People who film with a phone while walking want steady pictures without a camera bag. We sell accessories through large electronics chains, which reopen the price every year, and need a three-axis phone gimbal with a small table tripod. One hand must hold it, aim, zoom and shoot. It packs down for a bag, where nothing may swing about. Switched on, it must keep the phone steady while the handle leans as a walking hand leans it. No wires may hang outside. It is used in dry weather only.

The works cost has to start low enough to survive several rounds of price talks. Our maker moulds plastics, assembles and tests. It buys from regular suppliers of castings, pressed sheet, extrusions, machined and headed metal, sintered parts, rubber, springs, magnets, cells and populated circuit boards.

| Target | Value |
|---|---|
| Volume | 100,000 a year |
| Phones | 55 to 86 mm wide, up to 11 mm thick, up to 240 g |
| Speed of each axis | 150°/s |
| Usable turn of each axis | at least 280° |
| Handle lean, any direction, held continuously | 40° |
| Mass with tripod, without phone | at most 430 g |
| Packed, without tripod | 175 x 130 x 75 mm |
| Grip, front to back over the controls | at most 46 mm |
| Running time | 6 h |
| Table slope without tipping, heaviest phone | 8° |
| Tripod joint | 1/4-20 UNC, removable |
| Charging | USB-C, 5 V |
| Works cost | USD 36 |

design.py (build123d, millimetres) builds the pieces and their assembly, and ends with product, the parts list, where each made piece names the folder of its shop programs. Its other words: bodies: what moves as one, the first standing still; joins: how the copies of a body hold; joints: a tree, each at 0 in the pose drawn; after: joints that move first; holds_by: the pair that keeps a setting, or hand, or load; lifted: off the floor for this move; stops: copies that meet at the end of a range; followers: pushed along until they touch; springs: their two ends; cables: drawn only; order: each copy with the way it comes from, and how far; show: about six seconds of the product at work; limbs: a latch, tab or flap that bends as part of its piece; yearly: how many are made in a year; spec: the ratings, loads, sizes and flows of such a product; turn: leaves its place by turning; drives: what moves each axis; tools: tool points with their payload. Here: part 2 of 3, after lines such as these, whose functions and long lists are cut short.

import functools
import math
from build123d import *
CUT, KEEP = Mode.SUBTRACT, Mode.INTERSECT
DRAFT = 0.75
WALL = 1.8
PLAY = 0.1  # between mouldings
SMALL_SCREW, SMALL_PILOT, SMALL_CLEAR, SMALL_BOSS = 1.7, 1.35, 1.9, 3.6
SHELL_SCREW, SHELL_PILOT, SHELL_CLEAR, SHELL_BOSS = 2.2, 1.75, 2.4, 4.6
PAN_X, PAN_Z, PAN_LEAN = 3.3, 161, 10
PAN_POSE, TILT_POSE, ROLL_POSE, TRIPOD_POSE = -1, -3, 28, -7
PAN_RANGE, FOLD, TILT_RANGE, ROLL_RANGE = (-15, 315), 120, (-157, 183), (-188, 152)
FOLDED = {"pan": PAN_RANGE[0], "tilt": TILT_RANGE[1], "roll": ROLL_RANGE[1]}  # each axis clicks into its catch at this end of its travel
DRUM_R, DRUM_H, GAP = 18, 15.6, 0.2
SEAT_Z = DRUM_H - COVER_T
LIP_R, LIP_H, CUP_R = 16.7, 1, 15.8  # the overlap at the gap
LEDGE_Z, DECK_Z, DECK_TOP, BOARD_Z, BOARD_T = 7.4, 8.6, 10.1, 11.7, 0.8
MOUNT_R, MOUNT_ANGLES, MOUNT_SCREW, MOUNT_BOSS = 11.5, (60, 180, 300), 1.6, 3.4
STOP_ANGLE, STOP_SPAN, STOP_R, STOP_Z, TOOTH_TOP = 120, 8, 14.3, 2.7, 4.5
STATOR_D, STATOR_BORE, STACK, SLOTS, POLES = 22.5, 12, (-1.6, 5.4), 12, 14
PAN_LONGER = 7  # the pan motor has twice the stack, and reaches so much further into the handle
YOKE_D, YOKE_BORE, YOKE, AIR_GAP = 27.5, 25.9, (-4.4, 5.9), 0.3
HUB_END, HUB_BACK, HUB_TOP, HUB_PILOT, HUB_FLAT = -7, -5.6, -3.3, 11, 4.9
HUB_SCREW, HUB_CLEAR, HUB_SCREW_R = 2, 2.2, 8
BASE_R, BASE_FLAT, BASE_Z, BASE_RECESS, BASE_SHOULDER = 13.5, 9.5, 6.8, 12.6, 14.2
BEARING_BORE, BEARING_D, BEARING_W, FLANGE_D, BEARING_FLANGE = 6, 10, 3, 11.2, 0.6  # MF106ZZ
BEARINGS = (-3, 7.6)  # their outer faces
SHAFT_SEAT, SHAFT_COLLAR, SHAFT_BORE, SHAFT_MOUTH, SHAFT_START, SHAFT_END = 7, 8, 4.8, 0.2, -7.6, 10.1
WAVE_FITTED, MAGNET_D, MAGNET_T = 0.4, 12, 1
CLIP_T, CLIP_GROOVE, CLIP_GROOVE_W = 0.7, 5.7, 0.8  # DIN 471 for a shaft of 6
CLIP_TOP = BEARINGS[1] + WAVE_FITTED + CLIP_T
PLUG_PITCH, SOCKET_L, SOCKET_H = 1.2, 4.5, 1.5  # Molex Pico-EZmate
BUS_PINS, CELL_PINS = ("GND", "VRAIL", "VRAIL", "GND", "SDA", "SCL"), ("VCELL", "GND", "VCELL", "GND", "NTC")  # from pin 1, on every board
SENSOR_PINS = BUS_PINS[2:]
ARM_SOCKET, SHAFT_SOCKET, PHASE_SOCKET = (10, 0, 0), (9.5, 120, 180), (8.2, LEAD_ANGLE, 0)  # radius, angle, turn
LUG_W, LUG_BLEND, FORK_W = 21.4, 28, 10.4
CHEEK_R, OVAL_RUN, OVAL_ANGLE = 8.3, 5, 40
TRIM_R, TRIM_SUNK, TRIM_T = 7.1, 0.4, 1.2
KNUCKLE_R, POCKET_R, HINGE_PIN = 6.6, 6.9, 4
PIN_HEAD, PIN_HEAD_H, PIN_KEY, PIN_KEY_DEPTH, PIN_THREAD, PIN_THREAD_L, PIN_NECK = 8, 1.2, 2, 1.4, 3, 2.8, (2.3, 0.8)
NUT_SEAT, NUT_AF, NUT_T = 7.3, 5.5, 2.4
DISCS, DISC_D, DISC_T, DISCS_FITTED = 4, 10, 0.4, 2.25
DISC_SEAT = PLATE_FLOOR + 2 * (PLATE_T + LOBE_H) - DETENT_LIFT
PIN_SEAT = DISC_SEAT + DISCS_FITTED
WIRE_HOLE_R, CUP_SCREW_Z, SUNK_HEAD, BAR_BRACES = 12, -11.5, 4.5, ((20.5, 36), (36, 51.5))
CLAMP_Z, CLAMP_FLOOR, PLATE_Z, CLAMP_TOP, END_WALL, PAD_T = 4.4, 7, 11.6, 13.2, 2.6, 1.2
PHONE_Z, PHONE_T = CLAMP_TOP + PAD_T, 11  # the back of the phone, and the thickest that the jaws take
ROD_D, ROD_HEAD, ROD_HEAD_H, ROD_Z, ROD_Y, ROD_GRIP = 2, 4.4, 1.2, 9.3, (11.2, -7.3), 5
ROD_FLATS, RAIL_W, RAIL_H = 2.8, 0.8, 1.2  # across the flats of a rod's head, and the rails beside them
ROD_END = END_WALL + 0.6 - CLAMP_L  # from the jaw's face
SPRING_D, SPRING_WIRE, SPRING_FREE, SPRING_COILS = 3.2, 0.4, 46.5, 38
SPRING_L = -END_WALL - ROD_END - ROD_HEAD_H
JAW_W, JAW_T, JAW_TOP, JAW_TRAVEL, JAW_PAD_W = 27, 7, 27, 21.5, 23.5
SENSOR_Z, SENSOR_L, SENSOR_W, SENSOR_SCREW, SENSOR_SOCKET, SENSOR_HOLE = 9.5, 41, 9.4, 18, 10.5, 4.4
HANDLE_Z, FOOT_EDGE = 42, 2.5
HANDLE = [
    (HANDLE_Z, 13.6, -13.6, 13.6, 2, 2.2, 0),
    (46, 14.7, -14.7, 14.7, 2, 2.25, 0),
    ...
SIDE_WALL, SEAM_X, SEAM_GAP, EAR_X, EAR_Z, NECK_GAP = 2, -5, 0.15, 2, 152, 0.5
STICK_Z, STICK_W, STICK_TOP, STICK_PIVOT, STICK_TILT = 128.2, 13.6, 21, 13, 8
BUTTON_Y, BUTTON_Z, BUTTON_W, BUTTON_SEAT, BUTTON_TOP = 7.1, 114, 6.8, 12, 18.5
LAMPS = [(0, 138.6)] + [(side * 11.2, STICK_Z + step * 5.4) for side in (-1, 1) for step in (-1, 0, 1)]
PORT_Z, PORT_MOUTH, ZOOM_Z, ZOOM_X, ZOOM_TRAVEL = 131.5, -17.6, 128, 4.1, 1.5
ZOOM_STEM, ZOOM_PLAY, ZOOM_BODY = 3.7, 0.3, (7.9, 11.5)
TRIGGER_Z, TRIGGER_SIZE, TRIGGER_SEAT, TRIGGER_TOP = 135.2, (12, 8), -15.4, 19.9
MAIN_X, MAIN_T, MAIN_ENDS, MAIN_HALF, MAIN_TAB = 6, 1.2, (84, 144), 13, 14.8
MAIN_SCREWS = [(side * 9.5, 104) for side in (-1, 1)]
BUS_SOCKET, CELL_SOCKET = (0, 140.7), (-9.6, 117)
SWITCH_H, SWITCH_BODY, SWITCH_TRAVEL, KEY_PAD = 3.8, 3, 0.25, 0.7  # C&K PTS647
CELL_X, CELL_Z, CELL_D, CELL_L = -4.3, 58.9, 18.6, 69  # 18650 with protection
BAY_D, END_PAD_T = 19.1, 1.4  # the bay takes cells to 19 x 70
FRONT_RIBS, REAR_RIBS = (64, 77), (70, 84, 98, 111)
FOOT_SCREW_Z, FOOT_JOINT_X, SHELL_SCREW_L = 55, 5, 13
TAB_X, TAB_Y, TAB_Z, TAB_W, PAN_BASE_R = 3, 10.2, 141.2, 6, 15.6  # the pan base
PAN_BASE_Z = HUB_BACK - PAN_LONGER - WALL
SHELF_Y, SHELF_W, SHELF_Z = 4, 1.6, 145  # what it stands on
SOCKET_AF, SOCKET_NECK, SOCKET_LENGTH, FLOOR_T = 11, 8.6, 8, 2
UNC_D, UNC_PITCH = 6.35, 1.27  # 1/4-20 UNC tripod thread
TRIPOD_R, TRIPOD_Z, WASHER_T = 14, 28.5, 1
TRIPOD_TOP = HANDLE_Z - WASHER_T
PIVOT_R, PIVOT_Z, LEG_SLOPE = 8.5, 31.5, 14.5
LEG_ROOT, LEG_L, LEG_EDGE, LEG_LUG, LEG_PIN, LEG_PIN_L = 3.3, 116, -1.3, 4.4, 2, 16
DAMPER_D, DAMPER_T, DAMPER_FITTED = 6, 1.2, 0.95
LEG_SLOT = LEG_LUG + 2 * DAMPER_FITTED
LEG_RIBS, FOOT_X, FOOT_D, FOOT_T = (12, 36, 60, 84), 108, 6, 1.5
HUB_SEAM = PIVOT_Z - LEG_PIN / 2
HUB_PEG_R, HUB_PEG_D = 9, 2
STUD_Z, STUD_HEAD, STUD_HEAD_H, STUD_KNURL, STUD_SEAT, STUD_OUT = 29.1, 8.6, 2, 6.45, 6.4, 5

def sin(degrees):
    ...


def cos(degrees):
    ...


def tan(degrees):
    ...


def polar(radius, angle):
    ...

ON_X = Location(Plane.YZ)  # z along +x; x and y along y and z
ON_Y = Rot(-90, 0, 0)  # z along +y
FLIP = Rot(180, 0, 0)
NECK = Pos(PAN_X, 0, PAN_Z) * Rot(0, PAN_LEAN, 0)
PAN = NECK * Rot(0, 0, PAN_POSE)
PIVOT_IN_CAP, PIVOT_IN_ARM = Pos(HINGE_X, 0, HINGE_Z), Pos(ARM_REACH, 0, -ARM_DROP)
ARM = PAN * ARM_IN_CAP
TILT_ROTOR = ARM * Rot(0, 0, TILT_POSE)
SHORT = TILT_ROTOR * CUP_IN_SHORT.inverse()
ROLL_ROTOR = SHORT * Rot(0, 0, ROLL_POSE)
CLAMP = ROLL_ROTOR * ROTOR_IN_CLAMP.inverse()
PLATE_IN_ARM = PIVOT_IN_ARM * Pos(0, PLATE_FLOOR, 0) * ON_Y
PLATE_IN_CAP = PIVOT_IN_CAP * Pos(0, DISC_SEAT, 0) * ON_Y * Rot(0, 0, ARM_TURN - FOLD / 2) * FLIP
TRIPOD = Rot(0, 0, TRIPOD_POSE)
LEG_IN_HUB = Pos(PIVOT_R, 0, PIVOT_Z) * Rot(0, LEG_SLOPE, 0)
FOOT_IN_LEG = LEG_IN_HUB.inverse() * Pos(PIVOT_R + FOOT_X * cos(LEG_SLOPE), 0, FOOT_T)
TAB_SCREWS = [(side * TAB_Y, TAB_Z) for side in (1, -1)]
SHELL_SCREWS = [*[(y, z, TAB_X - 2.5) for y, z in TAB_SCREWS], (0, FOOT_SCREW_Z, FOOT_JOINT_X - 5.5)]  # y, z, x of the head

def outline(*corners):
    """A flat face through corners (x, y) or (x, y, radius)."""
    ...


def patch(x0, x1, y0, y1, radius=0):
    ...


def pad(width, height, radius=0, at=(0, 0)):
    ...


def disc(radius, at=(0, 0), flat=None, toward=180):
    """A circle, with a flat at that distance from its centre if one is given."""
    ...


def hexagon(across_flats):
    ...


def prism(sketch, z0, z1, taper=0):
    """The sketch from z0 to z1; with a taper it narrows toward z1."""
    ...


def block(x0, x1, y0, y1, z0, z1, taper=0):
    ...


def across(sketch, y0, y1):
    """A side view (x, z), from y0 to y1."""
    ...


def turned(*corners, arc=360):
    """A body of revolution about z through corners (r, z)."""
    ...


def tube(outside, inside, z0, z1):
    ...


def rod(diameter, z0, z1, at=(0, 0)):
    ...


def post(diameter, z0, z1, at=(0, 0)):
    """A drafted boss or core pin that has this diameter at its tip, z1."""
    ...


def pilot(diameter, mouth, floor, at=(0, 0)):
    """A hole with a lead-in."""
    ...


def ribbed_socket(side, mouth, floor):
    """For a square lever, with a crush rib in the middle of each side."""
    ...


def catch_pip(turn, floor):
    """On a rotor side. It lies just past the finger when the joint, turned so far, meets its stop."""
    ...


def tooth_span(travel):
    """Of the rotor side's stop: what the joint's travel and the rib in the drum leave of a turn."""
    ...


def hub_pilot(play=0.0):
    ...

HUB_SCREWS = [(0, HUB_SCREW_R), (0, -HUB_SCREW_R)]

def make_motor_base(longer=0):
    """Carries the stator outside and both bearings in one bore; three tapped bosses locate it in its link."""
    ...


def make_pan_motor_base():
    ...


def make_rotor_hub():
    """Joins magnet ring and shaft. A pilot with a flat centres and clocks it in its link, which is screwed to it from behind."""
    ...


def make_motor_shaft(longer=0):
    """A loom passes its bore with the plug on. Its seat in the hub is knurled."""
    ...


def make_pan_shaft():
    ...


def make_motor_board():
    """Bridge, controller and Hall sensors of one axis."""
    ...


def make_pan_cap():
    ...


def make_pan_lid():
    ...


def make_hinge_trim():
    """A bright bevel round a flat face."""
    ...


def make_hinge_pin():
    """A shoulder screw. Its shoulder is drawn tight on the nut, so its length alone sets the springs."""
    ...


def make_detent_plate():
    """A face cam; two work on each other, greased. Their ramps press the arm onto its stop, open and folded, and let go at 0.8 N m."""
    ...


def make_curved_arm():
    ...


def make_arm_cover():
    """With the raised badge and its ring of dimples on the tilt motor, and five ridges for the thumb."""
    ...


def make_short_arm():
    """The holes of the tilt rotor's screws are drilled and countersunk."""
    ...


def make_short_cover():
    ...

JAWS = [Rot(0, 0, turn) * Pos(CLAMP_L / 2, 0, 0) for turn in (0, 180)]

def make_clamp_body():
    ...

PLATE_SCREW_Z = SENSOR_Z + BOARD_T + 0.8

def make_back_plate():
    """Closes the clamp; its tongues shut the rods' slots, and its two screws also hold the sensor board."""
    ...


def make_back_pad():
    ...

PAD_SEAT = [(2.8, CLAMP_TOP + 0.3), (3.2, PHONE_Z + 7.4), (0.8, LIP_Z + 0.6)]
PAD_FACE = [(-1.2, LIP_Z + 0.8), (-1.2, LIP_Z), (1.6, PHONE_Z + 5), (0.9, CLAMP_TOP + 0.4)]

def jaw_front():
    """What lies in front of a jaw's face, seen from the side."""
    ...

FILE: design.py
def make_jaw():
    with BuildPart() as jaw:
        add(ON_X * prism(outline((-JAW_W / 2, CLAMP_Z, 2.2), (JAW_W / 2, CLAMP_Z, 2.2), (JAW_W / 2 - 0.6, JAW_TOP, 4), (0.6 - JAW_W / 2, JAW_TOP, 4)), 0, JAW_T, 1))
        fillet(jaw.edges().group_by(Axis.X)[-1], 2.1)
        add(across(jaw_front(), -JAW_W, JAW_W), mode=CUT)
        for y0, y1 in ((ROD_Y[1] + 2.2, 1.3), (2.6, ROD_Y[0] - 2.2), (1.4 - JAW_W / 2, ROD_Y[1] - 2.2)):
            add(ON_X * prism(patch(y0, y1, CLAMP_Z + 1.6, CLAMP_TOP - 1.4, 0.8), -0.5, JAW_T - WALL, 1), mode=CUT)
        for k in (-1, 0, 1):  # cored out behind the pad
            add(ON_X * prism(pad(5.6, 9.6, 1.5, (k * 7.4, PHONE_Z + 5.6)), 0, JAW_T - WALL, 1), mode=CUT)
        for y in ROD_Y:
            add(ON_X * pilot(ROD_D - 0.08, 0, ROD_GRIP, (y, ROD_Z)), mode=CUT)
    return jaw.part


def make_jaw_pad():
    """A vee that draws the phone's edge onto the back pad."""
    with BuildPart() as rubber:
        add(across(outline(*PAD_SEAT, *PAD_FACE), -JAW_PAD_W / 2, JAW_PAD_W / 2))
        add(ON_X * prism(patch(-JAW_PAD_W / 2 + 0.1, JAW_PAD_W / 2 - 0.1, 0, JAW_TOP - 0.5, 2.5), -3, 4), mode=KEEP)
    return rubber.part


def make_clamp_rod():
    """Its knurled tip is pressed hot into the jaw, with the head's flats upright: they let the heads of the two jaws pass each other."""
    length = ROD_GRIP - ROD_END
    with BuildPart() as pin:
        add(turned((0, 0), (ROD_HEAD / 2, 0, 0.3), (ROD_HEAD / 2, ROD_HEAD_H), (ROD_D / 2, ROD_HEAD_H), (ROD_D / 2, length - 0.3), (ROD_D / 2 - 0.2, length), (0, length)))
        add(prism(pad(ROD_FLATS, 2 * ROD_HEAD), 0, length), mode=KEEP)
    return pin.part


def make_clamp_spring():
    with BuildPart() as spring:
        add(tube(SPRING_D, SPRING_D - 2 * SPRING_WIRE, 0, SPRING_L))
    return spring.part


def make_sensor_board():
    """The inertial sensor, fast to the clamp."""
    with BuildPart() as board:
        with BuildSketch():
            RectangleRounded(SENSOR_L, SENSOR_W, 1.5)
            Circle(SENSOR_HOLE / 2, mode=CUT)
            with GridLocations(2 * SENSOR_SCREW, 0, 2, 1):
                Circle(SMALL_CLEAR / 2, mode=CUT)
        extrude(amount=BOARD_T)
    return board.part


# ---------------------------------------------------------------- handle


def handle_section(z, half, back, front, full_front, full_back, mid, open_to):
    """One section; a room is a half of it that runs on, with draft, toward the other shell."""

    def point(angle):
        depth, full = (front - mid, full_front) if cos(angle) > 0 else (mid - back, full_back)
        r = (abs(cos(angle)) ** full + abs(sin(angle)) ** full) ** (-1 / full)
        return Vector(mid + depth * r * cos(angle), half * r * sin(angle), z)

    if not open_to:
        return Wire([Edge.make_spline([point(180 + 15 * k) for k in range(24)], periodic=True, parameters=list(range(25)))])
    points = [point(open_to * 90 + 15 * k) for k in range(13)]
    lean = [Vector(-open_to, way * open_to * tan(DRAFT), 0).normalized() for way in (-1, 1)]
    a, b = points[0] - lean[0] * 12, points[-1] - lean[1] * 12
    arc = Edge.make_spline(points, [lean[0] * half / 4, -lean[1] * half / 4], parameters=list(range(13)), scale=False)
    return Wire([arc, Edge.make_line(points[-1], b), Edge.make_line(b, a), Edge.make_line(a, points[0])])


@functools.cache
def handle_body(inset=0.0, open_to=0):
    """The handle so far under its skin; open_to -1 gives the front shell's room, 1 the rear cover's."""
    side = inset * SIDE_WALL / WALL
    return Solid.make_loft([handle_section(z, half - side, back + inset, front - inset, *rest, open_to) for z, half, back, front, *rest in HANDLE])


@functools.cache
def handle_skin():
    with BuildPart() as skin:
        add(handle_body())
        fillet(skin.edges().sort_by(Axis.Z)[0], FOOT_EDGE)
        add(across(outline((-30, HANDLE_Z + 30 * tan(0.6) - 0.05), (0, HANDLE_Z - 0.05), (30, HANDLE_Z + 30 * tan(0.6) - 0.05), (30, 30), (-30, 30)), -30, 30), mode=CUT)
        add(NECK * block(-40, 40, -40, 40, -NECK_GAP, 40), mode=CUT)
    return skin.part


def handle_room(open_to):
    floor = [(x, HANDLE_Z + FLOOR_T - (x - open_to * -6) * open_to * tan(0.6)) for x in (-30, 30)]
    return handle_body(WALL, open_to) - across(outline(*floor, (30, 30), (-30, 30)), -30, 30)


def in_wall():
    """Ribs and bosses end in the middle of the wall."""
    return handle_body(WALL / 2) & block(-30, 30, -30, 30, HANDLE_Z + 1, 160)


def behind_seam(gap=0.0):
    return across(outline((-40, 30), (SEAM_X - gap, 30), (SEAM_X - gap, EAR_Z - 1 + gap), (EAR_X - gap, EAR_Z + 0.5 + gap), (EAR_X - gap, 180), (-40, 180)), -30, 30)


def rib(z, root, tip, half=20):
    """A cross rib from the wall at x = root."""
    thick = 0.5 + abs(tip - root) * tan(0.55)
    return across(outline((root, z - thick), (tip, z - 0.5), (tip, z + 0.5), (root, z + thick)), -half, half)


def cell_room(way):
    """The cell's cradle, open toward +x or -x. The pad on the main board presses the cell into the rear one."""
    r, x = BAY_D / 2, CELL_X + (BAY_D - CELL_D) / 2
    return prism(disc(r, (x, 0)) + outline((x, -r), (x + way * 12, -r - 0.3), (x + way * 12, r + 0.3), (x, r)), CELL_Z, CELL_Z + CELL_L)


def port_opening():
    return across(pad(3.5, 9.3, 1.6, (MAIN_X - 1.6, PORT_Z)), -14, -25)


def zoom_opening():
    return across(pad(ZOOM_STEM + 2 * ZOOM_PLAY, ZOOM_STEM + 2 * ZOOM_PLAY + 2 * ZOOM_TRAVEL, 0.5, (ZOOM_X, ZOOM_Z)), 14, 25)


def make_front_shell():
    floor_top, hex_half = HANDLE_Z + FLOOR_T, SOCKET_AF / 2 + 0.05
    socket_top = HANDLE_Z + SOCKET_LENGTH + 0.1
    with BuildPart() as inside:
        for z in FRONT_RIBS:
            add(rib(z, 18, SEAM_X + 2) - cell_room(-1))
        add(ON_X * prism(patch(-hex_half - 1.4, hex_half + 1.4, floor_top - 1.5, socket_top + 1.4), 16, SEAM_X + 0.5, 0.6))
        add(ON_X * prism(patch(-hex_half - 0.05, hex_half + 0.05, floor_top - 2, socket_top + 0.05), SEAM_X, 17, 0.55), mode=CUT)
        for at in MAIN_SCREWS:
            add(ON_X * post(SMALL_BOSS, 19, MAIN_X + MAIN_T, at))
        add(ON_X * post(SHELL_BOSS, 17, FOOT_JOINT_X, (0, FOOT_SCREW_Z)))
        for at in TAB_SCREWS:
            add(ON_X * post(SHELL_BOSS, 20, MAIN_X + MAIN_T, at))
        for side in (1, -1):
            add(ON_X * prism(pad(BUTTON_W + 2.6, BUTTON_W + 2.6, 3.3, (side * BUTTON_Y, BUTTON_Z)), 19, BUTTON_SEAT, DRAFT))
            add(ON_X * prism(patch(side * SHELF_Y - SHELF_W / 2, side * SHELF_Y + SHELF_W / 2, SHELF_Z - 4, SHELF_Z + 0.05), 20, 11.5, 0.55))
        add(in_wall(), mode=KEEP)
    with BuildPart() as shell:
        add(handle_skin())
        add(ON_X * prism(pad(STICK_W + 4.8, STICK_W + 4.8, 6.7, (0, STICK_Z)), 15.7, 19.2, 8))
        add(handle_room(-1), mode=CUT)
        add(behind_seam(), mode=CUT)
        add(inside.part)
        add(ON_X * prism(pad(STICK_W + 1.6, STICK_W + 1.6, 5.3, (0, STICK_Z)), 14, 22), mode=CUT)
        for side in (1, -1):
            add(ON_X * prism(pad(BUTTON_W + 0.5, BUTTON_W + 0.5, 2.5, (side * BUTTON_Y, BUTTON_Z)), BUTTON_SEAT - 0.5, 20, 0.6), mode=CUT)
        for at in LAMPS:
            add(ON_X * prism(pad(2.7, 1.3, 0.6, at), 10, 20), mode=CUT)
        add([port_opening(), zoom_opening()], mode=CUT)
        for at in MAIN_SCREWS:
            add(ON_X * pilot(SMALL_PILOT, MAIN_X + MAIN_T, MAIN_X + MAIN_T + 4.3, at), mode=CUT)
        for y, z, head in SHELL_SCREWS:
            add(ON_X * rod(SHELL_PILOT, 0, head + SHELL_SCREW_L + 0.6, (y, z)), mode=CUT)
        add(prism(socket_slot(0.05), HANDLE_Z - 1, floor_top + 0.3), mode=CUT)
    return shell.part


def socket_slot(play):
    r = SOCKET_NECK / 2 + play
    return disc(r) + outline((0, -r), (-9, -r - 0.15), (-9, r + 0.15), (0, r))


def make_rear_cover():
    floor_top = HANDLE_Z + FLOOR_T
    width, height = TRIGGER_SIZE
    with BuildPart() as inside:
        for z in REAR_RIBS:
            half = next(row[1] for row in HANDLE if row[0] == z) - SIDE_WALL
            # each rib ends in two tabs that centre the cover in the front shell
            plan = outline((-20, -20), (SEAM_X - 0.5, -20), (SEAM_X - 0.5, -half), (SEAM_X + 2.5, 0.3 - half), (SEAM_X + 2.5, half - 0.3), (SEAM_X - 0.5, half), (SEAM_X - 0.5, 20), (-20, 20))
            add((rib(z, -19, SEAM_X + 2.5) & prism(plan, z - 2, z + 2)) - cell_room(1))
        for z in (CELL_Z - 0.55, CELL_Z + CELL_L + END_PAD_T + 0.55):
            add(rib(z, -20, CELL_X - 2, 5))
        add(ON_X * block(-2, 2, floor_top + 2, floor_top + 3.4, -16, -SOCKET_AF / 2 / cos(30) - 0.05, DRAFT))
        add(ON_X * post(6.6, -17, FOOT_JOINT_X, (0, FOOT_SCREW_Z)))
        for at in TAB_SCREWS:
            add(ON_X * post(6.6, -19, TAB_X, at))
        for side in (1, -1):
            shelf = ON_X * prism(patch(side * SHELF_Y - SHELF_W / 2, side * SHELF_Y + SHELF_W / 2, SHELF_Z - 1, PAN_Z), -19, -9, 0.55)
            add(shelf - NECK * block(-30, 30, -20, 20, PAN_BASE_Z, 20))
        add(ON_X * prism(pad(width + 2.8, height + 2.8, 4.8, (0, TRIGGER_Z)), -20, TRIGGER_SEAT, DRAFT))
        add(in_wall(), mode=KEEP)
    with BuildPart() as cover:
        add(handle_skin())
        # the lug on the left ear
        add(NECK * across(outline((-5.5, -NECK_GAP), (1, -NECK_GAP), (1, -6.2), (-5.5, -5)), -16.5, -21) & NECK * turned((0, -NECK_GAP), (DRUM_R + 1.6, -NECK_GAP), (DRUM_R, -7), (0, -7)))
        add(handle_room(1), mode=CUT)
        add(behind_seam(SEAM_GAP), mode=KEEP)
        add(inside.part)
        add(prism(outline((SEAM_X - 1, -SOCKET_NECK / 2), (-2, 0.1 - SOCKET_NECK / 2), (-2, SOCKET_NECK / 2 - 0.1), (SEAM_X - 1, SOCKET_NECK / 2)) - disc(SOCKET_NECK / 2 + 0.05), HANDLE_Z + 0.1, floor_top - 0.05))
        add(ON_X * prism(pad(width + 0.5, height + 0.5, 3.7, (0, TRIGGER_Z)), TRIGGER_SEAT + 0.5, -22, 0.6), mode=CUT)
        for y, z, head in SHELL_SCREWS:
            add(ON_X * post(4.5, -22, head, (y, z)), mode=CUT)
            add(ON_X * rod(SHELL_CLEAR, head - 1, 8, (y, z)), mode=CUT)
    return cover.part


def make_pan_base():
    """The cup of the pan rotor. It stands on shelves in both shells, and two shell screws clamp its tabs and the main board."""
    under, seat, upright = PAN_BASE_Z, HUB_BACK - PAN_LONGER, NECK.inverse()
    with BuildPart() as base:
        add(turned((0, under), (PAN_BASE_R - 0.15, under), (PAN_BASE_R, -GAP), (PAN_BASE_R - 0.05, LIP_H), (STOP_R, LIP_H), (STOP_R - 0.15, seat), (0, seat)))
        tooth = turned((STOP_R, LIP_H), (PAN_BASE_R - 0.05, LIP_H), (PAN_BASE_R - 0.1, TOOTH_TOP), (STOP_R + 0.05, TOOTH_TOP), arc=tooth_span(PAN_RANGE))
        add(Rot(0, 0, STOP_ANGLE + STOP_SPAN / 2 + PAN_POSE + PAN_RANGE[1]) * tooth)
        add(catch_pip(-PAN_POSE - FOLDED["pan"], -GAP))
        # in front of the tabs the underside has draft, and a level foot for the shelves
        add(across(outline((TAB_X, under), (20, under + (20 - TAB_X) * tan(0.6)), (20, under - 1), (TAB_X, under - 1)), -20, 20), mode=CUT)
        add(upright * block(0, 30, -20, 20, TAB_Z, SHELF_Z), mode=CUT)
        for y, z in TAB_SCREWS:
            half = TAB_W / 2
            tab = outline((y - half - 0.2, z + 7), (y - half, z - half, 2.5), (y + half, z - half, 2.5), (y + half + 0.2, z + 7))
            add(upright * ON_X * prism(tab, TAB_X, MAIN_X) & block(-20, 20, -20, 20, under + 0.5, -40))
            add(Pos(tab_centre(y)) * ON_X * rod(SHELL_CLEAR + 0.4, -3, 3), mode=CUT)
        add(prism(hub_pilot(0.05), under - 1, 0), mode=CUT)
        for at in HUB_SCREWS:
            add(rod(HUB_CLEAR, under - 0.1, 0, at), mode=CUT)
    return base.part


def tab_centre(y):
    """In the pan base."""
    return (NECK.inverse() * Pos((TAB_X + MAIN_X) / 2, y, TAB_Z)).position


def make_tripod_socket():
    """1/4-20 UNC; its hexagon is trapped between the shells."""
    with BuildPart() as socket:
        extrude(Pos(0, 0, FLOOR_T) * hexagon(SOCKET_AF), SOCKET_LENGTH - FLOOR_T)
        add(turned((0, 0), (SOCKET_NECK / 2 - 0.3, 0), (SOCKET_NECK / 2, 0.3), (SOCKET_NECK / 2, FLOOR_T), (0, FLOOR_T)))
        Hole(UNC_D / 2)
    return socket.part


def make_button():
    """Follows the handle's curve; two ears keep it behind the shell. It is built along x, as it lies."""
    with BuildPart() as button:
        add(ON_X * prism(pad(BUTTON_W + 0.1, BUTTON_W + 0.1, 2.3), BUTTON_SEAT - 1, 20, 0.6))
        add(rod(2 * BUTTON_TOP, -5, 5, (0, -BUTTON_Y)), mode=KEEP)
        add(ON_X * prism(pad(BUTTON_W - 2.4, BUTTON_W + 2.2, 0.6), BUTTON_SEAT - 1, BUTTON_SEAT))
        add(ON_X * prism(pad(BUTTON_W - 2.2, BUTTON_W - 2.2, 1.2), BUTTON_SEAT - 1.5, 14.4, 1), mode=CUT)
        add(ON_X * post(2.5, 15, MAIN_X + MAIN_T + SWITCH_H + KEY_PAD))
    return button.part


def make_trigger():
    """A cross of fins reaches over the cell to its switch."""
    width, height = TRIGGER_SIZE
    with BuildPart() as trigger:
        add(ON_X * prism(pad(width + 0.1, height + 0.1, 3.5), TRIGGER_SEAT, -22, 0.6))
        add(rod(2 * TRIGGER_TOP, -8, 8), mode=KEEP)
        add(ON_X * prism(pad(width + 2, height + 1.2, 4), TRIGGER_SEAT + 1, TRIGGER_SEAT))
        add(ON_X * prism(pad(width - 2.6, height - 2.6, 2.2), TRIGGER_SEAT + 1.5, 2 - TRIGGER_TOP, 1), mode=CUT)
        tip = MAIN_X - SWITCH_H - KEY_PAD
        fin = across(outline((-19, -3.2), (tip, -1.8), (tip, 1.8), (-19, 3.2)), -2, 2) & ON_X * prism(pad(1.4, 8), -19, tip, 0.55)
        add([fin, Rot(90, 0, 0) * fin])
    return trigger.part


STICK_TIP, STICK_SQUARE = STICK_TOP - 1.7, 2


def make_joystick_cap():
    """Built along z from the stick's pivot; four ticks mark its corners."""
    top = STICK_TOP - STICK_PIVOT
    with BuildPart() as cap:
        add(prism(pad(STICK_W, STICK_W, 4.6), top - 3.6, top, 1))
        fillet(cap.edges().group_by(Axis.Z)[-1], 1)
        add(prism(pad(STICK_W - 2.6, STICK_W - 2.6, 3.3), top - 3.6, top - 1.7, 1), mode=CUT)
        add(post(4.4, top - 1, top - 4.6))
        add(ribbed_socket(STICK_SQUARE, top - 5, top - 1.7), mode=CUT)
        with Locations((0, 0, top)), PolarLocations(5, 4, 45):
            Box(1.8, 0.9, 0.4)
    return cap.part


ZOOM_LEVER, ZOOM_SQUARE, ZOOM_SEAT = (ZOOM_BODY[1] + 0.15, 14.5), 1.5, 18.4


def make_zoom_slider():
    """Built along z, out of the handle's right side."""
    seat = ZOOM_SEAT
    with BuildPart() as slider:
        add(prism(pad(5.4, 10.6, 2.4), seat, seat + 1.3, 3))
        add(prism(pad(4, 2.4, 1), seat + 1, seat + 2.2, 10))
        add(prism(pad(ZOOM_STEM, ZOOM_STEM, 0.4), seat, ZOOM_LEVER[0], 0.6))
        add(ribbed_socket(ZOOM_SQUARE, *ZOOM_LEVER), mode=CUT)
    return slider.part


GUIDE_X = (8.3, 9.5)


def make_light_guide():
    """One moulding with a finger for each of the seven lamps."""
    top = LAMPS[0][1]
    with BuildPart() as guide:
        for at in LAMPS:
            add(ON_X * prism(pad(2.7, 1.3, 0.6, at), GUIDE_X[1] - 0.2, 20, 0.55))
        add(handle_body(0.15), mode=KEEP)
        half = [(13, 121), (13, 135.4), (7, top + 1.6)]
        inner = [(8.6, 121), (8.6, 134), (6.6, 135.8)]
        add(ON_X * prism(outline(*half, *[(-y, z) for y, z in half[::-1]], *[(-y, z) for y, z in inner], *inner[::-1]), *GUIDE_X))
    return guide.part


MAIN_OUTLINE = [
    (-MAIN_HALF + 1, MAIN_ENDS[0], 1),
    (MAIN_HALF - 1, MAIN_ENDS[0], 1),
    (MAIN_HALF - 1, 107),
    (MAIN_HALF, 110),
    (MAIN_HALF, MAIN_ENDS[1], 1),
    (-MAIN_HALF, MAIN_ENDS[1], 1),
    (-MAIN_HALF, PORT_Z + 8),
    (-MAIN_TAB, PORT_Z + 5.8),
    (-MAIN_TAB, PORT_Z - 5.8),
    (-MAIN_HALF - 1, PORT_Z - 8),
    (-MAIN_HALF - 1, 113),
    (-MAIN_HALF + 1, 107),
]


def make_main_board():
    """Charger, radio and controls."""
    with BuildPart() as board:
        with BuildSketch():
            add(outline(*[corner[:2] for corner in MAIN_OUTLINE]))
            with Locations(*MAIN_SCREWS):
                Circle(SMALL_CLEAR / 2, mode=CUT)
            with Locations(*TAB_SCREWS):
                Circle(SHELL_CLEAR / 2, mode=CUT)
        extrude(amount=MAIN_T)
    return board.part


# ---------------------------------------------------------------- tripod


def leg_body(inset):
    """The whole grip that the shut legs make, about the hub's axis."""
    r, end = TRIPOD_R - inset, LEG_L - inset
    return Pos(0, 0, -PIVOT_R) * Rot(0, 90, 0) * turned((0, 0), (r, 0), (r, end - 28, 150), (r - 1.3, end - 2.5, 7 - inset), (r - 7.5, end + 1), (0, end + 1))


def leg_root():
    """All that lies before the leg's root face, which leans by its draft."""
    return across(outline((-20, -20), (LEG_ROOT - 20 * tan(1), -20), (LEG_ROOT + 20 * tan(1), 20), (-20, 20)), -20, 20)


def make_tripod_leg():
    with BuildPart() as room:
        add(leg_body(WALL))
        add(block(-5, LEG_ROOT + 2, -15, 15, -15, 15), mode=CUT)
        for x in LEG_RIBS:
            add(block(x - 0.6, x + 0.6, -15, 15, 6, LEG_EDGE + 0.5, 1), mode=CUT)
        add(block(LEG_ROOT, FOOT_X, -0.6, 0.6, 6, LEG_EDGE + 0.5, 1), mode=CUT)
    with BuildPart() as leg:
        add(leg_body(0))
        add(block(-5, LEG_L + 5, -20, 20, -30, LEG_EDGE), mode=CUT)
        add(leg_root(), mode=CUT)
        add(room.part, mode=CUT)
        add(across(disc(3) + outline((0, 3), (LEG_ROOT + 1, 3.2), (LEG_ROOT + 1, LEG_EDGE), (2.5, LEG_EDGE), (0, 0)), -LEG_LUG / 2, LEG_LUG / 2))
        add(across(disc(LEG_PIN / 2 + 0.03), -LEG_LUG, LEG_LUG), mode=CUT)
        foot = FOOT_IN_LEG.position
        add((post(FOOT_D + 1, 6, -4, (foot.X, 0)) & leg_body(WALL / 2)) - FOOT_IN_LEG * block(-9, 9, -9, 9, 0, -9))
        add(post(FOOT_D - 2.2, -6, 2.2, (foot.X, 0)), mode=CUT)
    return leg.part


LEGS = [Rot(0, 0, 120 * k) for k in range(3)]
PIN_START = -LEG_PIN_L / 2


def hub_blank():
    """Hub and cap in one; each leg's root face stops against the back of an arch."""
    lean = LEG_SLOPE + 1
    stop_x = lambda z: PIVOT_R + LEG_ROOT / cos(lean) + (z - PIVOT_Z) * tan(lean)
    behind = outline((-20, TRIPOD_Z), (stop_x(TRIPOD_Z), TRIPOD_Z, 3.8), (stop_x(50), 50), (-20, 50))
    arch = LEG_IN_HUB * (leg_body(-0.3) + block(0, 20, -TRIPOD_R - 0.3, TRIPOD_R + 0.3, -30, -PIVOT_R))
    recess = (arch + block(PIVOT_R - 1, 20, -15, 15, 20, PIVOT_Z - 0.5)) & block(PIVOT_R - 1, 20, -15, 15, 20, 45)
    # the fork squeezes a leg's two washers; its mouth is wider, and leads them in
    mouth = LEG_LUG / 2 + DAMPER_T + PLAY
    side = [(mouth, TRIPOD_Z - 1), (mouth, HUB_SEAM), (LEG_SLOT / 2 + 0.01, HUB_SEAM + 0.6), (LEG_SLOT / 2 - 0.04, PIVOT_Z + 4)]
    fork = ON_X * prism(outline(*side, *[(-y, z) for y, z in side[::-1]]), 0, 20) & block(PIVOT_R - 3.3, 20, -9, 9, TRIPOD_Z - 0.5, PIVOT_Z + 3.5, 0.55)
    with BuildPart() as blank:
        add(turned((0, TRIPOD_Z), (TRIPOD_R - 0.2, TRIPOD_Z), (TRIPOD_R, TRIPOD_TOP - 0.8), (TRIPOD_R - 0.8, TRIPOD_TOP), (0, TRIPOD_TOP)))
        for leg in LEGS:
            add(leg * (recess - across(behind, -20, 20)), mode=CUT)
            add(leg * fork, mode=CUT)
    return blank.part


def make_tripod_hub():
    with BuildPart() as hub:
        add(hub_moulding())
        Hole(STUD_SEAT / 2)
    return hub.part


def hub_moulding():
    """The legs' pins are pressed into its underside."""
    grip = LEG_PIN / 2 - 0.02
    with BuildPart() as core:
        add(turned((5.3, TRIPOD_TOP + 1), (11.7, TRIPOD_TOP + 1), (11.5, PIVOT_Z + 2), (5.5, PIVOT_Z + 2)))
        for leg in LEGS:
            add(leg * block(0, 15, -LEG_SLOT / 2 - 1.7, LEG_SLOT / 2 + 1.7, 30, PIVOT_Z + 5.4, 1), mode=CUT)
            add(leg * block(9.6, 15, -15, 15, 30, PIVOT_Z + 6, 1), mode=CUT)
            add(leg * block(0, 15, -0.7, 0.7, 30, TRIPOD_TOP + 2, 0.6), mode=CUT)
    with BuildPart() as hub:
        add(hub_blank() & block(-20, 20, -20, 20, HUB_SEAM, HANDLE_Z))
        add(core.part, mode=CUT)
        for leg in LEGS:
            add(leg * across(disc(grip, (PIVOT_R, PIVOT_Z)) + patch(PIVOT_R - grip, PIVOT_R + grip, TRIPOD_Z, PIVOT_Z), PIN_START - PLAY, PLAY - PIN_START), mode=CUT)
            add(leg * pilot(HUB_PEG_D + PLAY, HUB_SEAM, HUB_SEAM + 1.8, (-HUB_PEG_R, 0)), mode=CUT)
        add(post(STUD_SEAT - 0.6, HUB_SEAM, TRIPOD_TOP), mode=CUT)
        add(turned((0, HUB_SEAM), (STUD_SEAT / 2 + 0.3, HUB_SEAM), (0, HUB_SEAM + STUD_SEAT / 2 + 0.3)), mode=CUT)
    return hub.part


def make_hub_cap():
    """Shuts the legs' pins in; the stud's head holds it."""
    with BuildPart() as cap:
        add(hub_blank() & block(-20, 20, -20, 20, 0, HUB_SEAM))
        for leg in LEGS:
            add(leg * block(PIVOT_R + LEG_ROOT - 0.6, 20, -15, 15, 0, HUB_SEAM), mode=CUT)
            add(leg * post(HUB_PEG_D - PLAY, HUB_SEAM - 0.5, HUB_SEAM + 1.5, (-HUB_PEG_R, 0)))
        add(rod(STUD_HEAD + 0.3, TRIPOD_Z, STUD_Z), mode=CUT)
        add(rod(STUD_KNURL + 0.2, TRIPOD_Z, HUB_SEAM), mode=CUT)
    return cap.part


STUD_SHANK, STUD_L = TRIPOD_TOP - STUD_Z - 1.5, HANDLE_Z + STUD_OUT - STUD_Z


def make_tripod_stud():
    """1/4-20 UNC, knurled under its head."""
    with BuildPart() as stud:
        add(turned((0, -STUD_HEAD_H), (STUD_HEAD / 2, -STUD_HEAD_H, 0.4), (STUD_HEAD / 2, 0), (STUD_KNURL / 2, 0), (STUD_KNURL / 2, STUD_SHANK), (UNC_D / 2, STUD_SHANK + 0.2), (UNC_D / 2, STUD_L - 0.6), (UNC_D / 2 - 0.6, STUD_L), (0, STUD_L)))
    return stud.part


WASHER_D, WASHER_HOLE = 25, 6.5


def make_tripod_washer():
    with BuildPart() as washer:
        with BuildSketch():
            Circle(WASHER_D / 2)
            Circle(WASHER_HOLE / 2, mode=CUT)
        extrude(amount=WASHER_T)
    return washer.part


# ---------------------------------------------------------------- bought parts, to their catalogue sizes

COIL_R, COIL_END = (7.3, 10.4), 1

def make_stator(longer=0):
    """Twelve wound teeth."""
    low, high = STACK[0] - longer, STACK[1]
    with BuildPart() as stator:
        add(tube(BASE_SHOULDER + 1, STATOR_BORE, low, high))
        for k in range(SLOTS):
            tooth_at = Rot(0, 0, 360 * k / SLOTS)
            add(tooth_at * ON_X * prism(patch(-1.75, 1.75, low - COIL_END, high + COIL_END, 1.2), *COIL_R))
            add(tooth_at * Rot(0, 0, -12) * turned((COIL_R[1] - 0.1, low), (STATOR_D / 2, low), (STATOR_D / 2, high), (COIL_R[1] - 0.1, high), arc=24))
    return stator.part


def make_magnet_ring(longer=0):
    """Fourteen magnets in a steel yoke."""
    inner, outer, low = STATOR_D / 2 + AIR_GAP, YOKE_BORE / 2 + 0.1, STACK[0] - longer - 0.5
    with BuildPart() as ring:
        add(tube(YOKE_D, YOKE_BORE, YOKE[0] - longer, YOKE[1]))
        for k in range(POLES):
            add(Rot(0, 0, 360 * k / POLES) * turned((inner, low), (outer, low), (outer, YOKE[1]), (inner, YOKE[1]), arc=21))
    return ring.part


def make_bearing_inner():
    """Its land, with the balls, lies between the shields."""
    return tube(6.95, BEARING_BORE, 0, BEARING_W) + tube(7.6, BEARING_BORE, 0.5, BEARING_W - 0.5)


def make_bearing_outer():
    """The flange is at z = 0; the shield on that side lies a little under the rings."""
    ring = turned((3.55, 0.15), (4.45, 0.15), (4.45, 0), (FLANGE_D / 2, 0), (FLANGE_D / 2, BEARING_FLANGE), (BEARING_D / 2, BEARING_FLANGE), (BEARING_D / 2, BEARING_W), (3.55, BEARING_W))
    return ring - rod(7.75, 0.45, BEARING_W - 0.45)


def make_wave_washer():
    """Preloads both bearings through the upper inner ring."""
    return tube(7.6, BEARING_BORE + 0.1, 0, WAVE_FITTED)


def make_circlip():
    with BuildPart() as clip:
        with BuildSketch():
            add(disc(3.9, (-0.25, 0)))
            add(patch(2, 5.3, -2.2, 2.2, 0.9))
            add(disc(CLIP_GROOVE / 2) + patch(0, 6, -0.3, 0.3), mode=CUT)
            with Locations((4.2, 1.25), (4.2, -1.25)):
                Circle(0.6, mode=CUT)
        extrude(amount=CLIP_T)
    return clip.part


def make_disc_spring():
    """Four discs in series, 2.8 high when free. They press with 130 N at the hinge's stops, and 190 N between them."""
    levels = [k * DISCS_FITTED / DISCS for k in range(DISCS + 1)]
    inner, outer, lap = HINGE_PIN / 2 + 0.1, DISC_D / 2, 0.02
    with BuildPart() as stack:
        for k, (low, high) in enumerate(zip(levels, levels[1:])):
            near, far = (outer, inner) if k % 2 else (inner, outer)
            low, high = max(low - lap, 0), min(high + lap, DISCS_FITTED)
            add(turned((near, low), (far, high - DISC_T), (far, high), (near, low + DISC_T)))
    return stack.part


def make_encoder_magnet():
    """Its rim lies under the Hall sensors, where its field runs along the shaft."""
    return tube(MAGNET_D, BEARING_BORE + 0.05, 0, MAGNET_T)


def make_hinge_nut():
    r, corner = PIN_THREAD / 2, NUT_AF / 2 / cos(30) + 0.1
    with BuildPart() as nut:
        extrude(hexagon(NUT_AF), NUT_T)
        add(turned((r, 0), (NUT_AF / 2, 0), (corner, 0.4), (corner, NUT_T - 0.4), (NUT_AF / 2, NUT_T), (r, NUT_T)), mode=KEEP)
    return nut.part


def make_cup_screw():
    """Countersunk, with a hexagon socket."""
    r = HUB_SCREW / 2
    with BuildPart() as part:
        add(turned((0, 0), (SUNK_HEAD / 2, 0), (r, r - SUNK_HEAD / 2), (r, -7.8), (r - 0.2, -8), (0, -8)))
        add(prism(hexagon(1.3), 0, -0.8), mode=CUT)
    return part.part


def screw(diameter, length, head, height, point):
    """A pan head with a cross recess."""
    r = diameter / 2
    with BuildPart() as part:
        add(turned((0, height), (head / 3, height), (head / 2, height * 0.55), (head / 2, 0), (r, 0), (r, point - length), (max(r - point * 0.5, 0.15), -length), (0, -length)))
        with Locations((0, 0, height)):
            for turn in (0, 90):
                Box(head * 0.55, head * 0.12, height, rotation=(0, 0, turn), mode=CUT)
    return part.part


def plug_half(ways):
    return ways * PLUG_PITCH / 2 + 0.25


def plug_plan(ways, grip=0.0):
    """One cut corner keys it; the wires leave toward +x."""
    half, front = plug_half(ways) + grip, SOCKET_L / 2 - 0.4
    return outline((-1.6, -half), (front, -half), (front, half), (-1, half), (-1.6, half - 0.6))


def make_socket(ways):
    with BuildPart() as socket:
        add(block(-SOCKET_L / 2, SOCKET_L / 2, -plug_half(ways) - 0.65, plug_half(ways) + 0.65, 0, SOCKET_H - 0.1))
        add(prism(plug_plan(ways), 0.2, SOCKET_H), mode=CUT)
        add(block(0, SOCKET_L, -plug_half(ways), plug_half(ways), 0.6, SOCKET_H), mode=CUT)
    return socket.part


def make_plug(ways):
    return prism(plug_plan(ways, 0.015), 0.2, SOCKET_H)


def make_switch():
    with BuildPart() as switch:
        add(block(-2.25, 2.25, -2.25, 2.25, 0, SWITCH_BODY))
        add(rod(2.6, 1.5 - SWITCH_TRAVEL, SWITCH_H), mode=CUT)
    return switch.part


def make_plunger():
    return rod(2.5, 1.5, SWITCH_H)


def make_key_pad():
    """As it lies squeezed. It takes up the mouldings' tolerance, with a quarter of the force that works the switch."""
    return rod(2.5, SWITCH_H, SWITCH_H + KEY_PAD)


STICK_BALL = STICK_PIVOT - MAIN_X - MAIN_T


def make_joystick():
    with BuildPart() as case:
        add(prism(pad(13, 13, 1), 0, STICK_BALL + 1.4))
        with Locations((0, 0, STICK_BALL)):
            Sphere(3.05, mode=CUT)
    return case.part


def make_stick():
    with BuildPart() as stick:
        Sphere(3)
        add(prism(pad(STICK_SQUARE, STICK_SQUARE), 0, STICK_TIP - STICK_PIVOT))
    return stick.part


def make_zoom_switch():
    """Built as the slider is, with z out of the handle's side."""
    with BuildPart() as switch:
        add(block(ZOOM_X - MAIN_X, 1.3, -4.5, 4.5, *ZOOM_BODY))
        add(block(-0.8, 0.8, -0.75 - ZOOM_TRAVEL, 0.75 + ZOOM_TRAVEL, ZOOM_BODY[0] + 1.1, ZOOM_BODY[1]), mode=CUT)
    return switch.part


def make_zoom_lever():
    return prism(pad(ZOOM_SQUARE, ZOOM_SQUARE), ZOOM_BODY[0] + 1.15, ZOOM_LEVER[1])


def make_usb_socket():
    """USB Type-C receptacle; its mouth is at z = 0."""
    with BuildPart() as socket:
        add(prism(pad(3.2, 8.9, 1.25), 0, 7.3))
        add(prism(pad(2.56, 8.34, 1.05), 0, 6.2), mode=CUT)
        add(block(-0.35, 0.35, -3.35, 3.35, 1.7, 6.3))
    return socket.part


def make_cell():
    return turned((0, 0), (CELL_D / 2, 0, 0.5), (CELL_D / 2, CELL_L, 0.5), (0, CELL_L))


def make_cell_pad():
    """As it lies squeezed between cell and board."""
    return block(CELL_X + CELL_D / 2, MAIN_X, -3, 3, 0, 20)


def make_end_pad():
    """As it lies squeezed between the cell's end and its rib."""
    return block(-CELL_D / 2 + 1.3, -2.5, -3, 3, 0, END_PAD_T)


def make_leg_pin():
    r = LEG_PIN / 2
    return turned((0, 0), (r - 0.2, 0), (r, 0.2), (r, LEG_PIN_L - 0.2), (r - 0.2, LEG_PIN_L), (0, LEG_PIN_L))


def make_damper():
    """As it is when free. Two of them, squeezed by a fifth between lug and hub, hold a leg with 0.15 N m."""
    return tube(DAMPER_D, LEG_PIN, 0, DAMPER_T)


def make_foot():
    return turned((0, 0), (FOOT_D / 2, 0), (FOOT_D / 2 - 0.5, -FOOT_T), (0, -FOOT_T))


# ---------------------------------------------------------------- places

STATORS, ROTORS, LONGER = (PAN, ARM, SHORT), (NECK, TILT_ROTOR, ROLL_ROTOR), (PAN_LONGER, 0, 0)
HUBS = [rotor * Pos(0, 0, -longer) for rotor, longer in zip(ROTORS, LONGER)]
HINGE, KNUCKLE = PAN * PIVOT_IN_CAP, ARM * PIVOT_IN_ARM
TRIMS = [HINGE * Rot(0, -OVAL_ANGLE, 0) * Pos(-OVAL_RUN / 2, side * (LUG_W / 2 - TRIM_SUNK), 0) * Rot(-90 * side, 0, 0) for side in (-1, 1)]
RODS = [CLAMP * jaw * Pos(ROD_END, y, ROD_Z) * ON_X for jaw in JAWS for y in ROD_Y]
LEG_PLACES = [TRIPOD * leg * LEG_IN_HUB for leg in LEGS]
MAIN = Pos(MAIN_X, 0, 0) * ON_X
ZOOM = Pos(ZOOM_X, 0, ZOOM_Z) * Location(Plane((0, 0, 0), x_dir=(-1, 0, 0), z_dir=(0, 1, 0)))
STICK = Pos(STICK_PIVOT, 0, STICK_Z) * ON_X


def bearing_places(frames):
    return [frame * place for frame, longer in zip(frames, LONGER) for place in (Pos(0, 0, BEARINGS[0] - longer), Pos(0, 0, BEARINGS[1]) * FLIP)]


def on_main(at, back=False, turn=0):
    return MAIN * Pos(*at, 0 if back else MAIN_T) * Rot(0, 0, turn) * (FLIP if back else Location())


def on_motor_board(radius, angle, turn):
    return Pos(*polar(radius, angle), BOARD_Z + BOARD_T) * Rot(0, 0, angle + turn)


SWITCHES = [on_main((BUTTON_Y, BUTTON_Z)), on_main((-BUTTON_Y, BUTTON_Z)), on_main((0, TRIGGER_Z), back=True)]
BUS_SOCKETS = [stator * on_motor_board(*at) for stator in STATORS for at in (ARM_SOCKET, SHAFT_SOCKET)]
BUS_SOCKETS += [on_main(BUS_SOCKET, True, 90)]
LEAD_SOCKETS = [stator * on_motor_board(*PHASE_SOCKET) for stator in STATORS]
ON_SENSOR, ON_CELL = CLAMP * Pos(SENSOR_SOCKET, 0, SENSOR_Z + BOARD_T) * Rot(0, 0, 180), on_main(CELL_SOCKET, True, 90)

if __name__ == "__main__":
    leg, leg_pin, damper, foot = make_tripod_leg(), make_leg_pin(), make_damper(), make_foot()
    base, hub, shaft, board = make_motor_base(), make_rotor_hub(), make_motor_shaft(), make_motor_board()
    stator, magnets, inner, outer = make_stator(), make_magnet_ring(), make_bearing_inner(), make_bearing_outer()
    wave_washer, circlip, encoder, cup_screw = make_wave_washer(), make_circlip(), make_encoder_magnet(), make_cup_screw()
    motor_screw, hub_screw = screw(MOUNT_SCREW, 5, 3.2, 1.3, 0.2), screw(HUB_SCREW, 4, 4, 1.6, 0.2)
    board_screw, shell_screw = screw(SMALL_SCREW, 5, 3.2, 1.4, 1.36), screw(SHELL_SCREW, SHELL_SCREW_L, 4.2, 1.8, 1.76)
    bus_socket, bus_plug, lead_socket, lead_plug = make_socket(len(BUS_PINS)), make_plug(len(BUS_PINS)), make_socket(3), make_plug(3)
    button, switch, plunger, key_pad = make_button(), make_switch(), make_plunger(), make_key_pad()
    trim, detent_plate = make_hinge_trim(), make_detent_plate()
    jaw, jaw_pad, clamp_rod, clamp_spring = make_jaw(), make_jaw_pad(), make_clamp_rod(), make_clamp_spring()
    assembly = Compound(
        children=[
            TRIPOD * make_tripod_hub(),  # Tripod hub-1
            TRIPOD * make_hub_cap(),  # Hub cap-1
            Pos(0, 0, STUD_Z) * make_tripod_stud(),  # Tripod stud-1
            Pos(0, 0, TRIPOD_TOP) * make_tripod_washer(),  # Tripod washer-1
            *[place * leg for place in LEG_PLACES],  # Tripod leg
            *[place * Pos(0, PIN_START, 0) * ON_Y * leg_pin for place in LEG_PLACES],  # Leg pin
            *[place * Pos(0, side * LEG_LUG / 2, 0) * Rot(-90 * side, 0, 0) * damper for place in LEG_PLACES for side in (-1, 1)],  # Leg damper
            *[place * FOOT_IN_LEG * foot for place in LEG_PLACES],  # Foot
            Location() * make_front_shell(),  # Front shell-1
            Location() * make_rear_cover(),  # Rear cover-1
            *[Pos(x, y, z) * ON_X * FLIP * shell_screw for y, z, x in SHELL_SCREWS],  # Shell screw
            Pos(0, 0, HANDLE_Z) * make_tripod_socket(),  # Tripod socket-1
            NECK * make_pan_base(),  # Pan base-1
            MAIN * make_main_board(),  # Main board-1
            *[on_main(at, back=True) * board_screw for at in MAIN_SCREWS],  # Board screw
            Pos(CELL_X, 0, CELL_Z) * make_cell(),  # Cell-1
            Pos(0, 0, MAIN_ENDS[0] + 12) * make_cell_pad(),  # Cell pad-1
            Pos(CELL_X, 0, CELL_Z + CELL_L) * make_end_pad(),  # End pad-1
            Pos(MAIN_X - 1.6, PORT_MOUTH, PORT_Z) * ON_Y * make_usb_socket(),  # USB socket-1
            Location() * make_light_guide(),  # Light guide-1
            *[Pos(0, side * BUTTON_Y, BUTTON_Z) * Rot(90 - 90 * side, 0, 0) * button for side in (1, -1)],  # Button
            Pos(0, 0, TRIGGER_Z) * make_trigger(),  # Trigger-1
            *[place * switch for place in SWITCHES],  # Switch
            *[place * plunger for place in SWITCHES],  # Switch plunger
            *[place * key_pad for place in SWITCHES],  # Key pad
            on_main((0, STICK_Z)) * make_joystick(),  # Joystick-1
            STICK * make_stick(),  # Joystick stick-1
            STICK * make_joystick_cap(),  # Joystick cap-1
            ZOOM * make_zoom_switch(),  # Zoom switch-1
            ZOOM * make_zoom_lever(),  # Zoom lever-1
            ZOOM * make_zoom_slider(),  # Zoom slider-1
            *[place * hub for place in HUBS],  # Rotor hub
            NECK * make_pan_shaft(),  # Pan shaft-1
            *[place * shaft for place in ROTORS[1:]],  # Motor shaft
            NECK * make_magnet_ring(PAN_LONGER),  # Pan magnet ring-1
            *[place * magnets for place in ROTORS[1:]],  # Magnet ring
            *[place * Pos(*at, z) * FLIP * hub_screw for place, z in ((NECK, PAN_BASE_Z), (ROLL_ROTOR, -CLAMP_FLOOR)) for at in HUB_SCREWS],  # Hub screw
            *[TILT_ROTOR * Pos(*at, CUP_SCREW_Z) * FLIP * cup_screw for at in HUB_SCREWS],  # Cup screw
            *[place * inner for place in bearing_places(ROTORS)],  # Bearing inner ring
            *[place * Pos(0, 0, BEARINGS[1]) * wave_washer for place in ROTORS],  # Wave washer
            *[place * Pos(0, 0, CLIP_TOP - CLIP_T) * circlip for place in ROTORS],  # Circlip
            *[place * Pos(0, 0, CLIP_TOP) * encoder for place in ROTORS],  # Encoder magnet
            *[place * outer for place in bearing_places(STATORS)],  # Bearing outer ring
            PAN * make_pan_motor_base(),  # Pan motor base-1
            *[place * base for place in STATORS[1:]],  # Motor base
            PAN * make_stator(PAN_LONGER),  # Pan stator-1
            *[place * stator for place in STATORS[1:]],  # Stator
            *[place * Pos(0, 0, BOARD_Z) * board for place in STATORS],  # Motor board
            *[place * on_motor_board(MOUNT_R, angle, 0) * motor_screw for place in STATORS for angle in MOUNT_ANGLES],  # Motor screw
            *[place * bus_socket for place in BUS_SOCKETS],  # Bus socket
            *[place * bus_plug for place in BUS_SOCKETS],  # Bus plug
            *[place * lead_socket for place in LEAD_SOCKETS],  # Lead socket
            *[place * lead_plug for place in LEAD_SOCKETS],  # Lead plug
            ON_CELL * make_socket(len(CELL_PINS)),  # Cell socket-1
            ON_CELL * make_plug(len(CELL_PINS)),  # Cell plug-1
            ON_SENSOR * make_socket(len(SENSOR_PINS)),  # Sensor socket-1
            ON_SENSOR * make_plug(len(SENSOR_PINS)),  # Sensor plug-1
            PAN * make_pan_cap(),  # Pan cap-1
            PAN * make_pan_lid(),  # Pan lid-1
            *[place * trim for place in TRIMS],  # Hinge trim
            HINGE * Pos(0, PIN_SEAT, 0) * ON_Y * make_hinge_pin(),  # Hinge pin-1
            HINGE * Pos(0, -NUT_SEAT, 0) * ON_Y * FLIP * make_hinge_nut(),  # Hinge nut-1
            *[place * detent_plate for place in (ARM * PLATE_IN_ARM, PAN * PLATE_IN_CAP)],  # Detent plate
            HINGE * Pos(0, DISC_SEAT, 0) * ON_Y * make_disc_spring(),  # Disc spring-1
            ARM * make_curved_arm(),  # Curved arm-1
            ARM * make_arm_cover(),  # Arm cover-1
            SHORT * make_short_arm(),  # Short arm-1
            SHORT * make_short_cover(),  # Short cover-1
            CLAMP * make_clamp_body(),  # Clamp body-1
            CLAMP * Pos(0, 0, SENSOR_Z) * make_sensor_board(),  # Sensor board-1
            CLAMP * make_back_plate(),  # Back plate-1
            *[CLAMP * Pos(side * SENSOR_SCREW, 0, PLATE_SCREW_Z) * board_screw for side in (1, -1)],  # Plate screw
            CLAMP * Pos(0, 0, CLAMP_TOP) * make_back_pad(),  # Back pad-1
            *[CLAMP * place * jaw for place in JAWS],  # Jaw
            *[CLAMP * place * jaw_pad for place in JAWS],  # Jaw pad
            *[place * clamp_rod for place in RODS],  # Clamp rod
            *[place * Pos(0, 0, ROD_HEAD_H) * clamp_spring for place in RODS],  # Clamp spring
        ]
    )


# ---------------------------------------------------------------- the product


def at(frame, x=0.0, y=0.0, z=0.0):
    return [round(v, 3) for v in (frame * Pos(x, y, z)).position]


def way(frame, x=0.0, y=0.0, z=0.0):
    return [round(v, 5) for v in ((frame * Pos(x, y, z)).position - frame.position).normalized()]


def named(piece, *numbers):
    return [f"{piece}-{n}" for n in numbers]


def pair(k):
    return 2 * k - 1, 2 * k


def put(copies, frame, x=0, y=0, z=0, travel=25):
    return {"put": [copies] if isinstance(copies, str) else copies, "from": way(frame, x, y, z), "travel": travel}


def made(material, finish, name):
    return {"folder": name.lower().replace(" ", "_"), "material": material, "finish": finish}


def unit(name, material, finish, grams):
    return {"bought": name, "material": material, "finish": finish, "grams": grams}


WORLD = Location()
MOTORS = (1, 2, 3)  # pan, tilt, roll
SHELL, KEYS, DARK = "#c6c8c5 plastic", "#868b8c plastic", "#4b4d4f rubber"
# Each winding has 2.25 ohms, and the cell drives 1.3 A through it, bridge, shunt and wires. Pan gives 47 mN m an ampere, and bears 0.8 A steadily; tilt and roll give 30, and bear 0.7 A.
TORQUES, SPEED = {"pan": (0.038, 0.061), "tilt": (0.021, 0.039), "roll": (0.021, 0.039)}, 150
WIRE, BUNCHED = 0.7, 0.4  # AWG 28, and its pitch where it lies in two rows


def of_motor(k, piece):
    """A piece that the longer pan motor has of its own."""
    own = {"Motor shaft": "Pan shaft", "Magnet ring": "Pan magnet ring", "Motor base": "Pan motor base", "Stator": "Pan stator"}
    if piece not in own:
        return f"{piece}-{k}"
    return f"{own[piece]}-1" if k == 1 else f"{piece}-{k - 1}"


def hub_screws(k):
    return (named("Hub screw", 1, 2), named("Cup screw", 1, 2), named("Hub screw", 3, 4))[k - 1]


def rotor_side(k):
    single = [of_motor(k, piece) for piece in ("Rotor hub", "Motor shaft", "Magnet ring", "Wave washer", "Circlip", "Encoder magnet")]
    return single + hub_screws(k) + named("Bearing inner ring", *pair(k))


def motor_screws(k):
    return named("Motor screw", 3 * k - 2, 3 * k - 1, 3 * k)


def stator_side(k):
    single = [of_motor(k, piece) for piece in ("Motor base", "Stator", "Motor board", "Lead socket", "Lead plug")]
    return single + motor_screws(k) + [copy for piece in ("Bearing outer ring", "Bus socket", "Bus plug") for copy in named(piece, *pair(k))]


def motor_joins(k):
    joins = [("Motor shaft", "Rotor hub", "press"), ("Magnet ring", "Rotor hub", "glue"), ("Stator", "Motor base", "glue"), ("Circlip", "Motor shaft", "snap"), ("Encoder magnet", "Motor shaft", "glue"), ("Lead socket", "Motor board", "solder")]
    joins = [[of_motor(k, a), of_motor(k, b), how] for a, b, how in joins]
    for n in pair(k):
        joins += [[f"Bearing outer ring-{n}", of_motor(k, "Motor base"), "glue"], [f"Bus socket-{n}", f"Motor board-{k}", "solder"]]
    return joins


def motor_groups(k):
    """A joint's motor and its board, each finished and tested aside."""
    frame, (low, high) = STATORS[k - 1], pair(k)
    bearing = lambda n: [f"Bearing outer ring-{n}", f"Bearing inner ring-{n}"]
    on_top = [of_motor(k, "Magnet ring"), f"@stator {k}", f"Wave washer-{k}", f"Circlip-{k}", f"Encoder magnet-{k}"]
    return [
        {"group": f"stator {k}", "steps": [{"put": [of_motor(k, "Motor base")]}, put(of_motor(k, "Stator"), frame, z=-1), put(bearing(low), frame, z=-1), put(bearing(high), frame, z=1)]},
        {"group": f"motor {k}", "steps": [{"put": [f"Rotor hub-{k}"]}, put(of_motor(k, "Motor shaft"), frame, z=-1, travel=30), *[put(step, frame, z=1) for step in on_top]]},
        {"group": f"board {k}", "steps": [{"put": [f"Motor board-{k}"]}, put(named("Bus socket", low, high) + [f"Lead socket-{k}"], frame, z=1)]},
    ]


def mount_motor(k):
    return [put(f"@motor {k}", STATORS[k - 1], z=1), put(hub_screws(k), STATORS[k - 1], z=-1, travel=12)]


def wire_motor(k):
    return [put(step, STATORS[k - 1], z=1, travel=15) for step in (f"@board {k}", motor_screws(k), named("Bus plug", *pair(k)) + [f"Lead plug-{k}"])]


def stop_at(body, frame, x, z, heading, pitch=WIRE, turn=0):
    """A place on the wires' way, in a frame's x-z plane; they lie side by side across it."""
    return body, frame * Rot(0, 0, turn) * Pos(x, 0, z) * Rot(0, -heading, 0), pitch


def plug_end(body, socket, heading, skipped=0):
    """Where the wires leave a plug, from pin 1 on; or from a later pin, if the first are left empty."""
    return stop_at(body, socket * Pos(0, skipped * PLUG_PITCH / 2, 0), SOCKET_L / 2 - 0.4, 1.05, heading, PLUG_PITCH)


COLOURS = {"VRAIL": "red", "VCELL": "red", "GND": "black", "SDA": "yellow", "SCL": "blue", "NTC": "white", "U": "orange", "V": "white", "W": "brown"}


def loom(pins, stops, d=WIRE):
    """A wire for each pin, in the same order at both ends. Each keeps its side of the ribbon, and where the pitch is under d they lie in two rows."""
    frames = [stops[0][1]]
    for _, frame, _ in stops[1:-1]:
        turned_over = Vector(way(frame, y=1)).dot(Vector(way(frames[-1], y=1))) < 0
        frames.append(frame * FLIP if turned_over else frame)
    frames.append(stops[-1][1])

    def through(k):
        spot = lambda frame, pitch: at(frame, y=(k - (len(pins) - 1) / 2) * pitch, z=(k % 2 - 0.5) * math.sqrt(max(d**2 - pitch**2, 0)))
        return [[body, spot(frame, pitch), way(frame, x=1)] for (body, _, pitch), frame in zip(stops, frames)]

    return [{"d": d, "finish": f"{COLOURS[pin]} plastic", "through": through(k)} for k, pin in enumerate(pins)]


def down_the_shaft(body, k, skipped=0):
    """From a motor board's inner socket into the hollow shaft."""
    frame, turn = STATORS[k - 1], SHAFT_SOCKET[1]
    return [plug_end(body, BUS_SOCKETS[2 * k - 1], 0, skipped), stop_at(body, frame, 2.6, SEAT_Z - 0.8, 180, 0.6, turn), stop_at(body, frame, 0, SHAFT_END + 0.9, -90, BUNCHED, turn)]
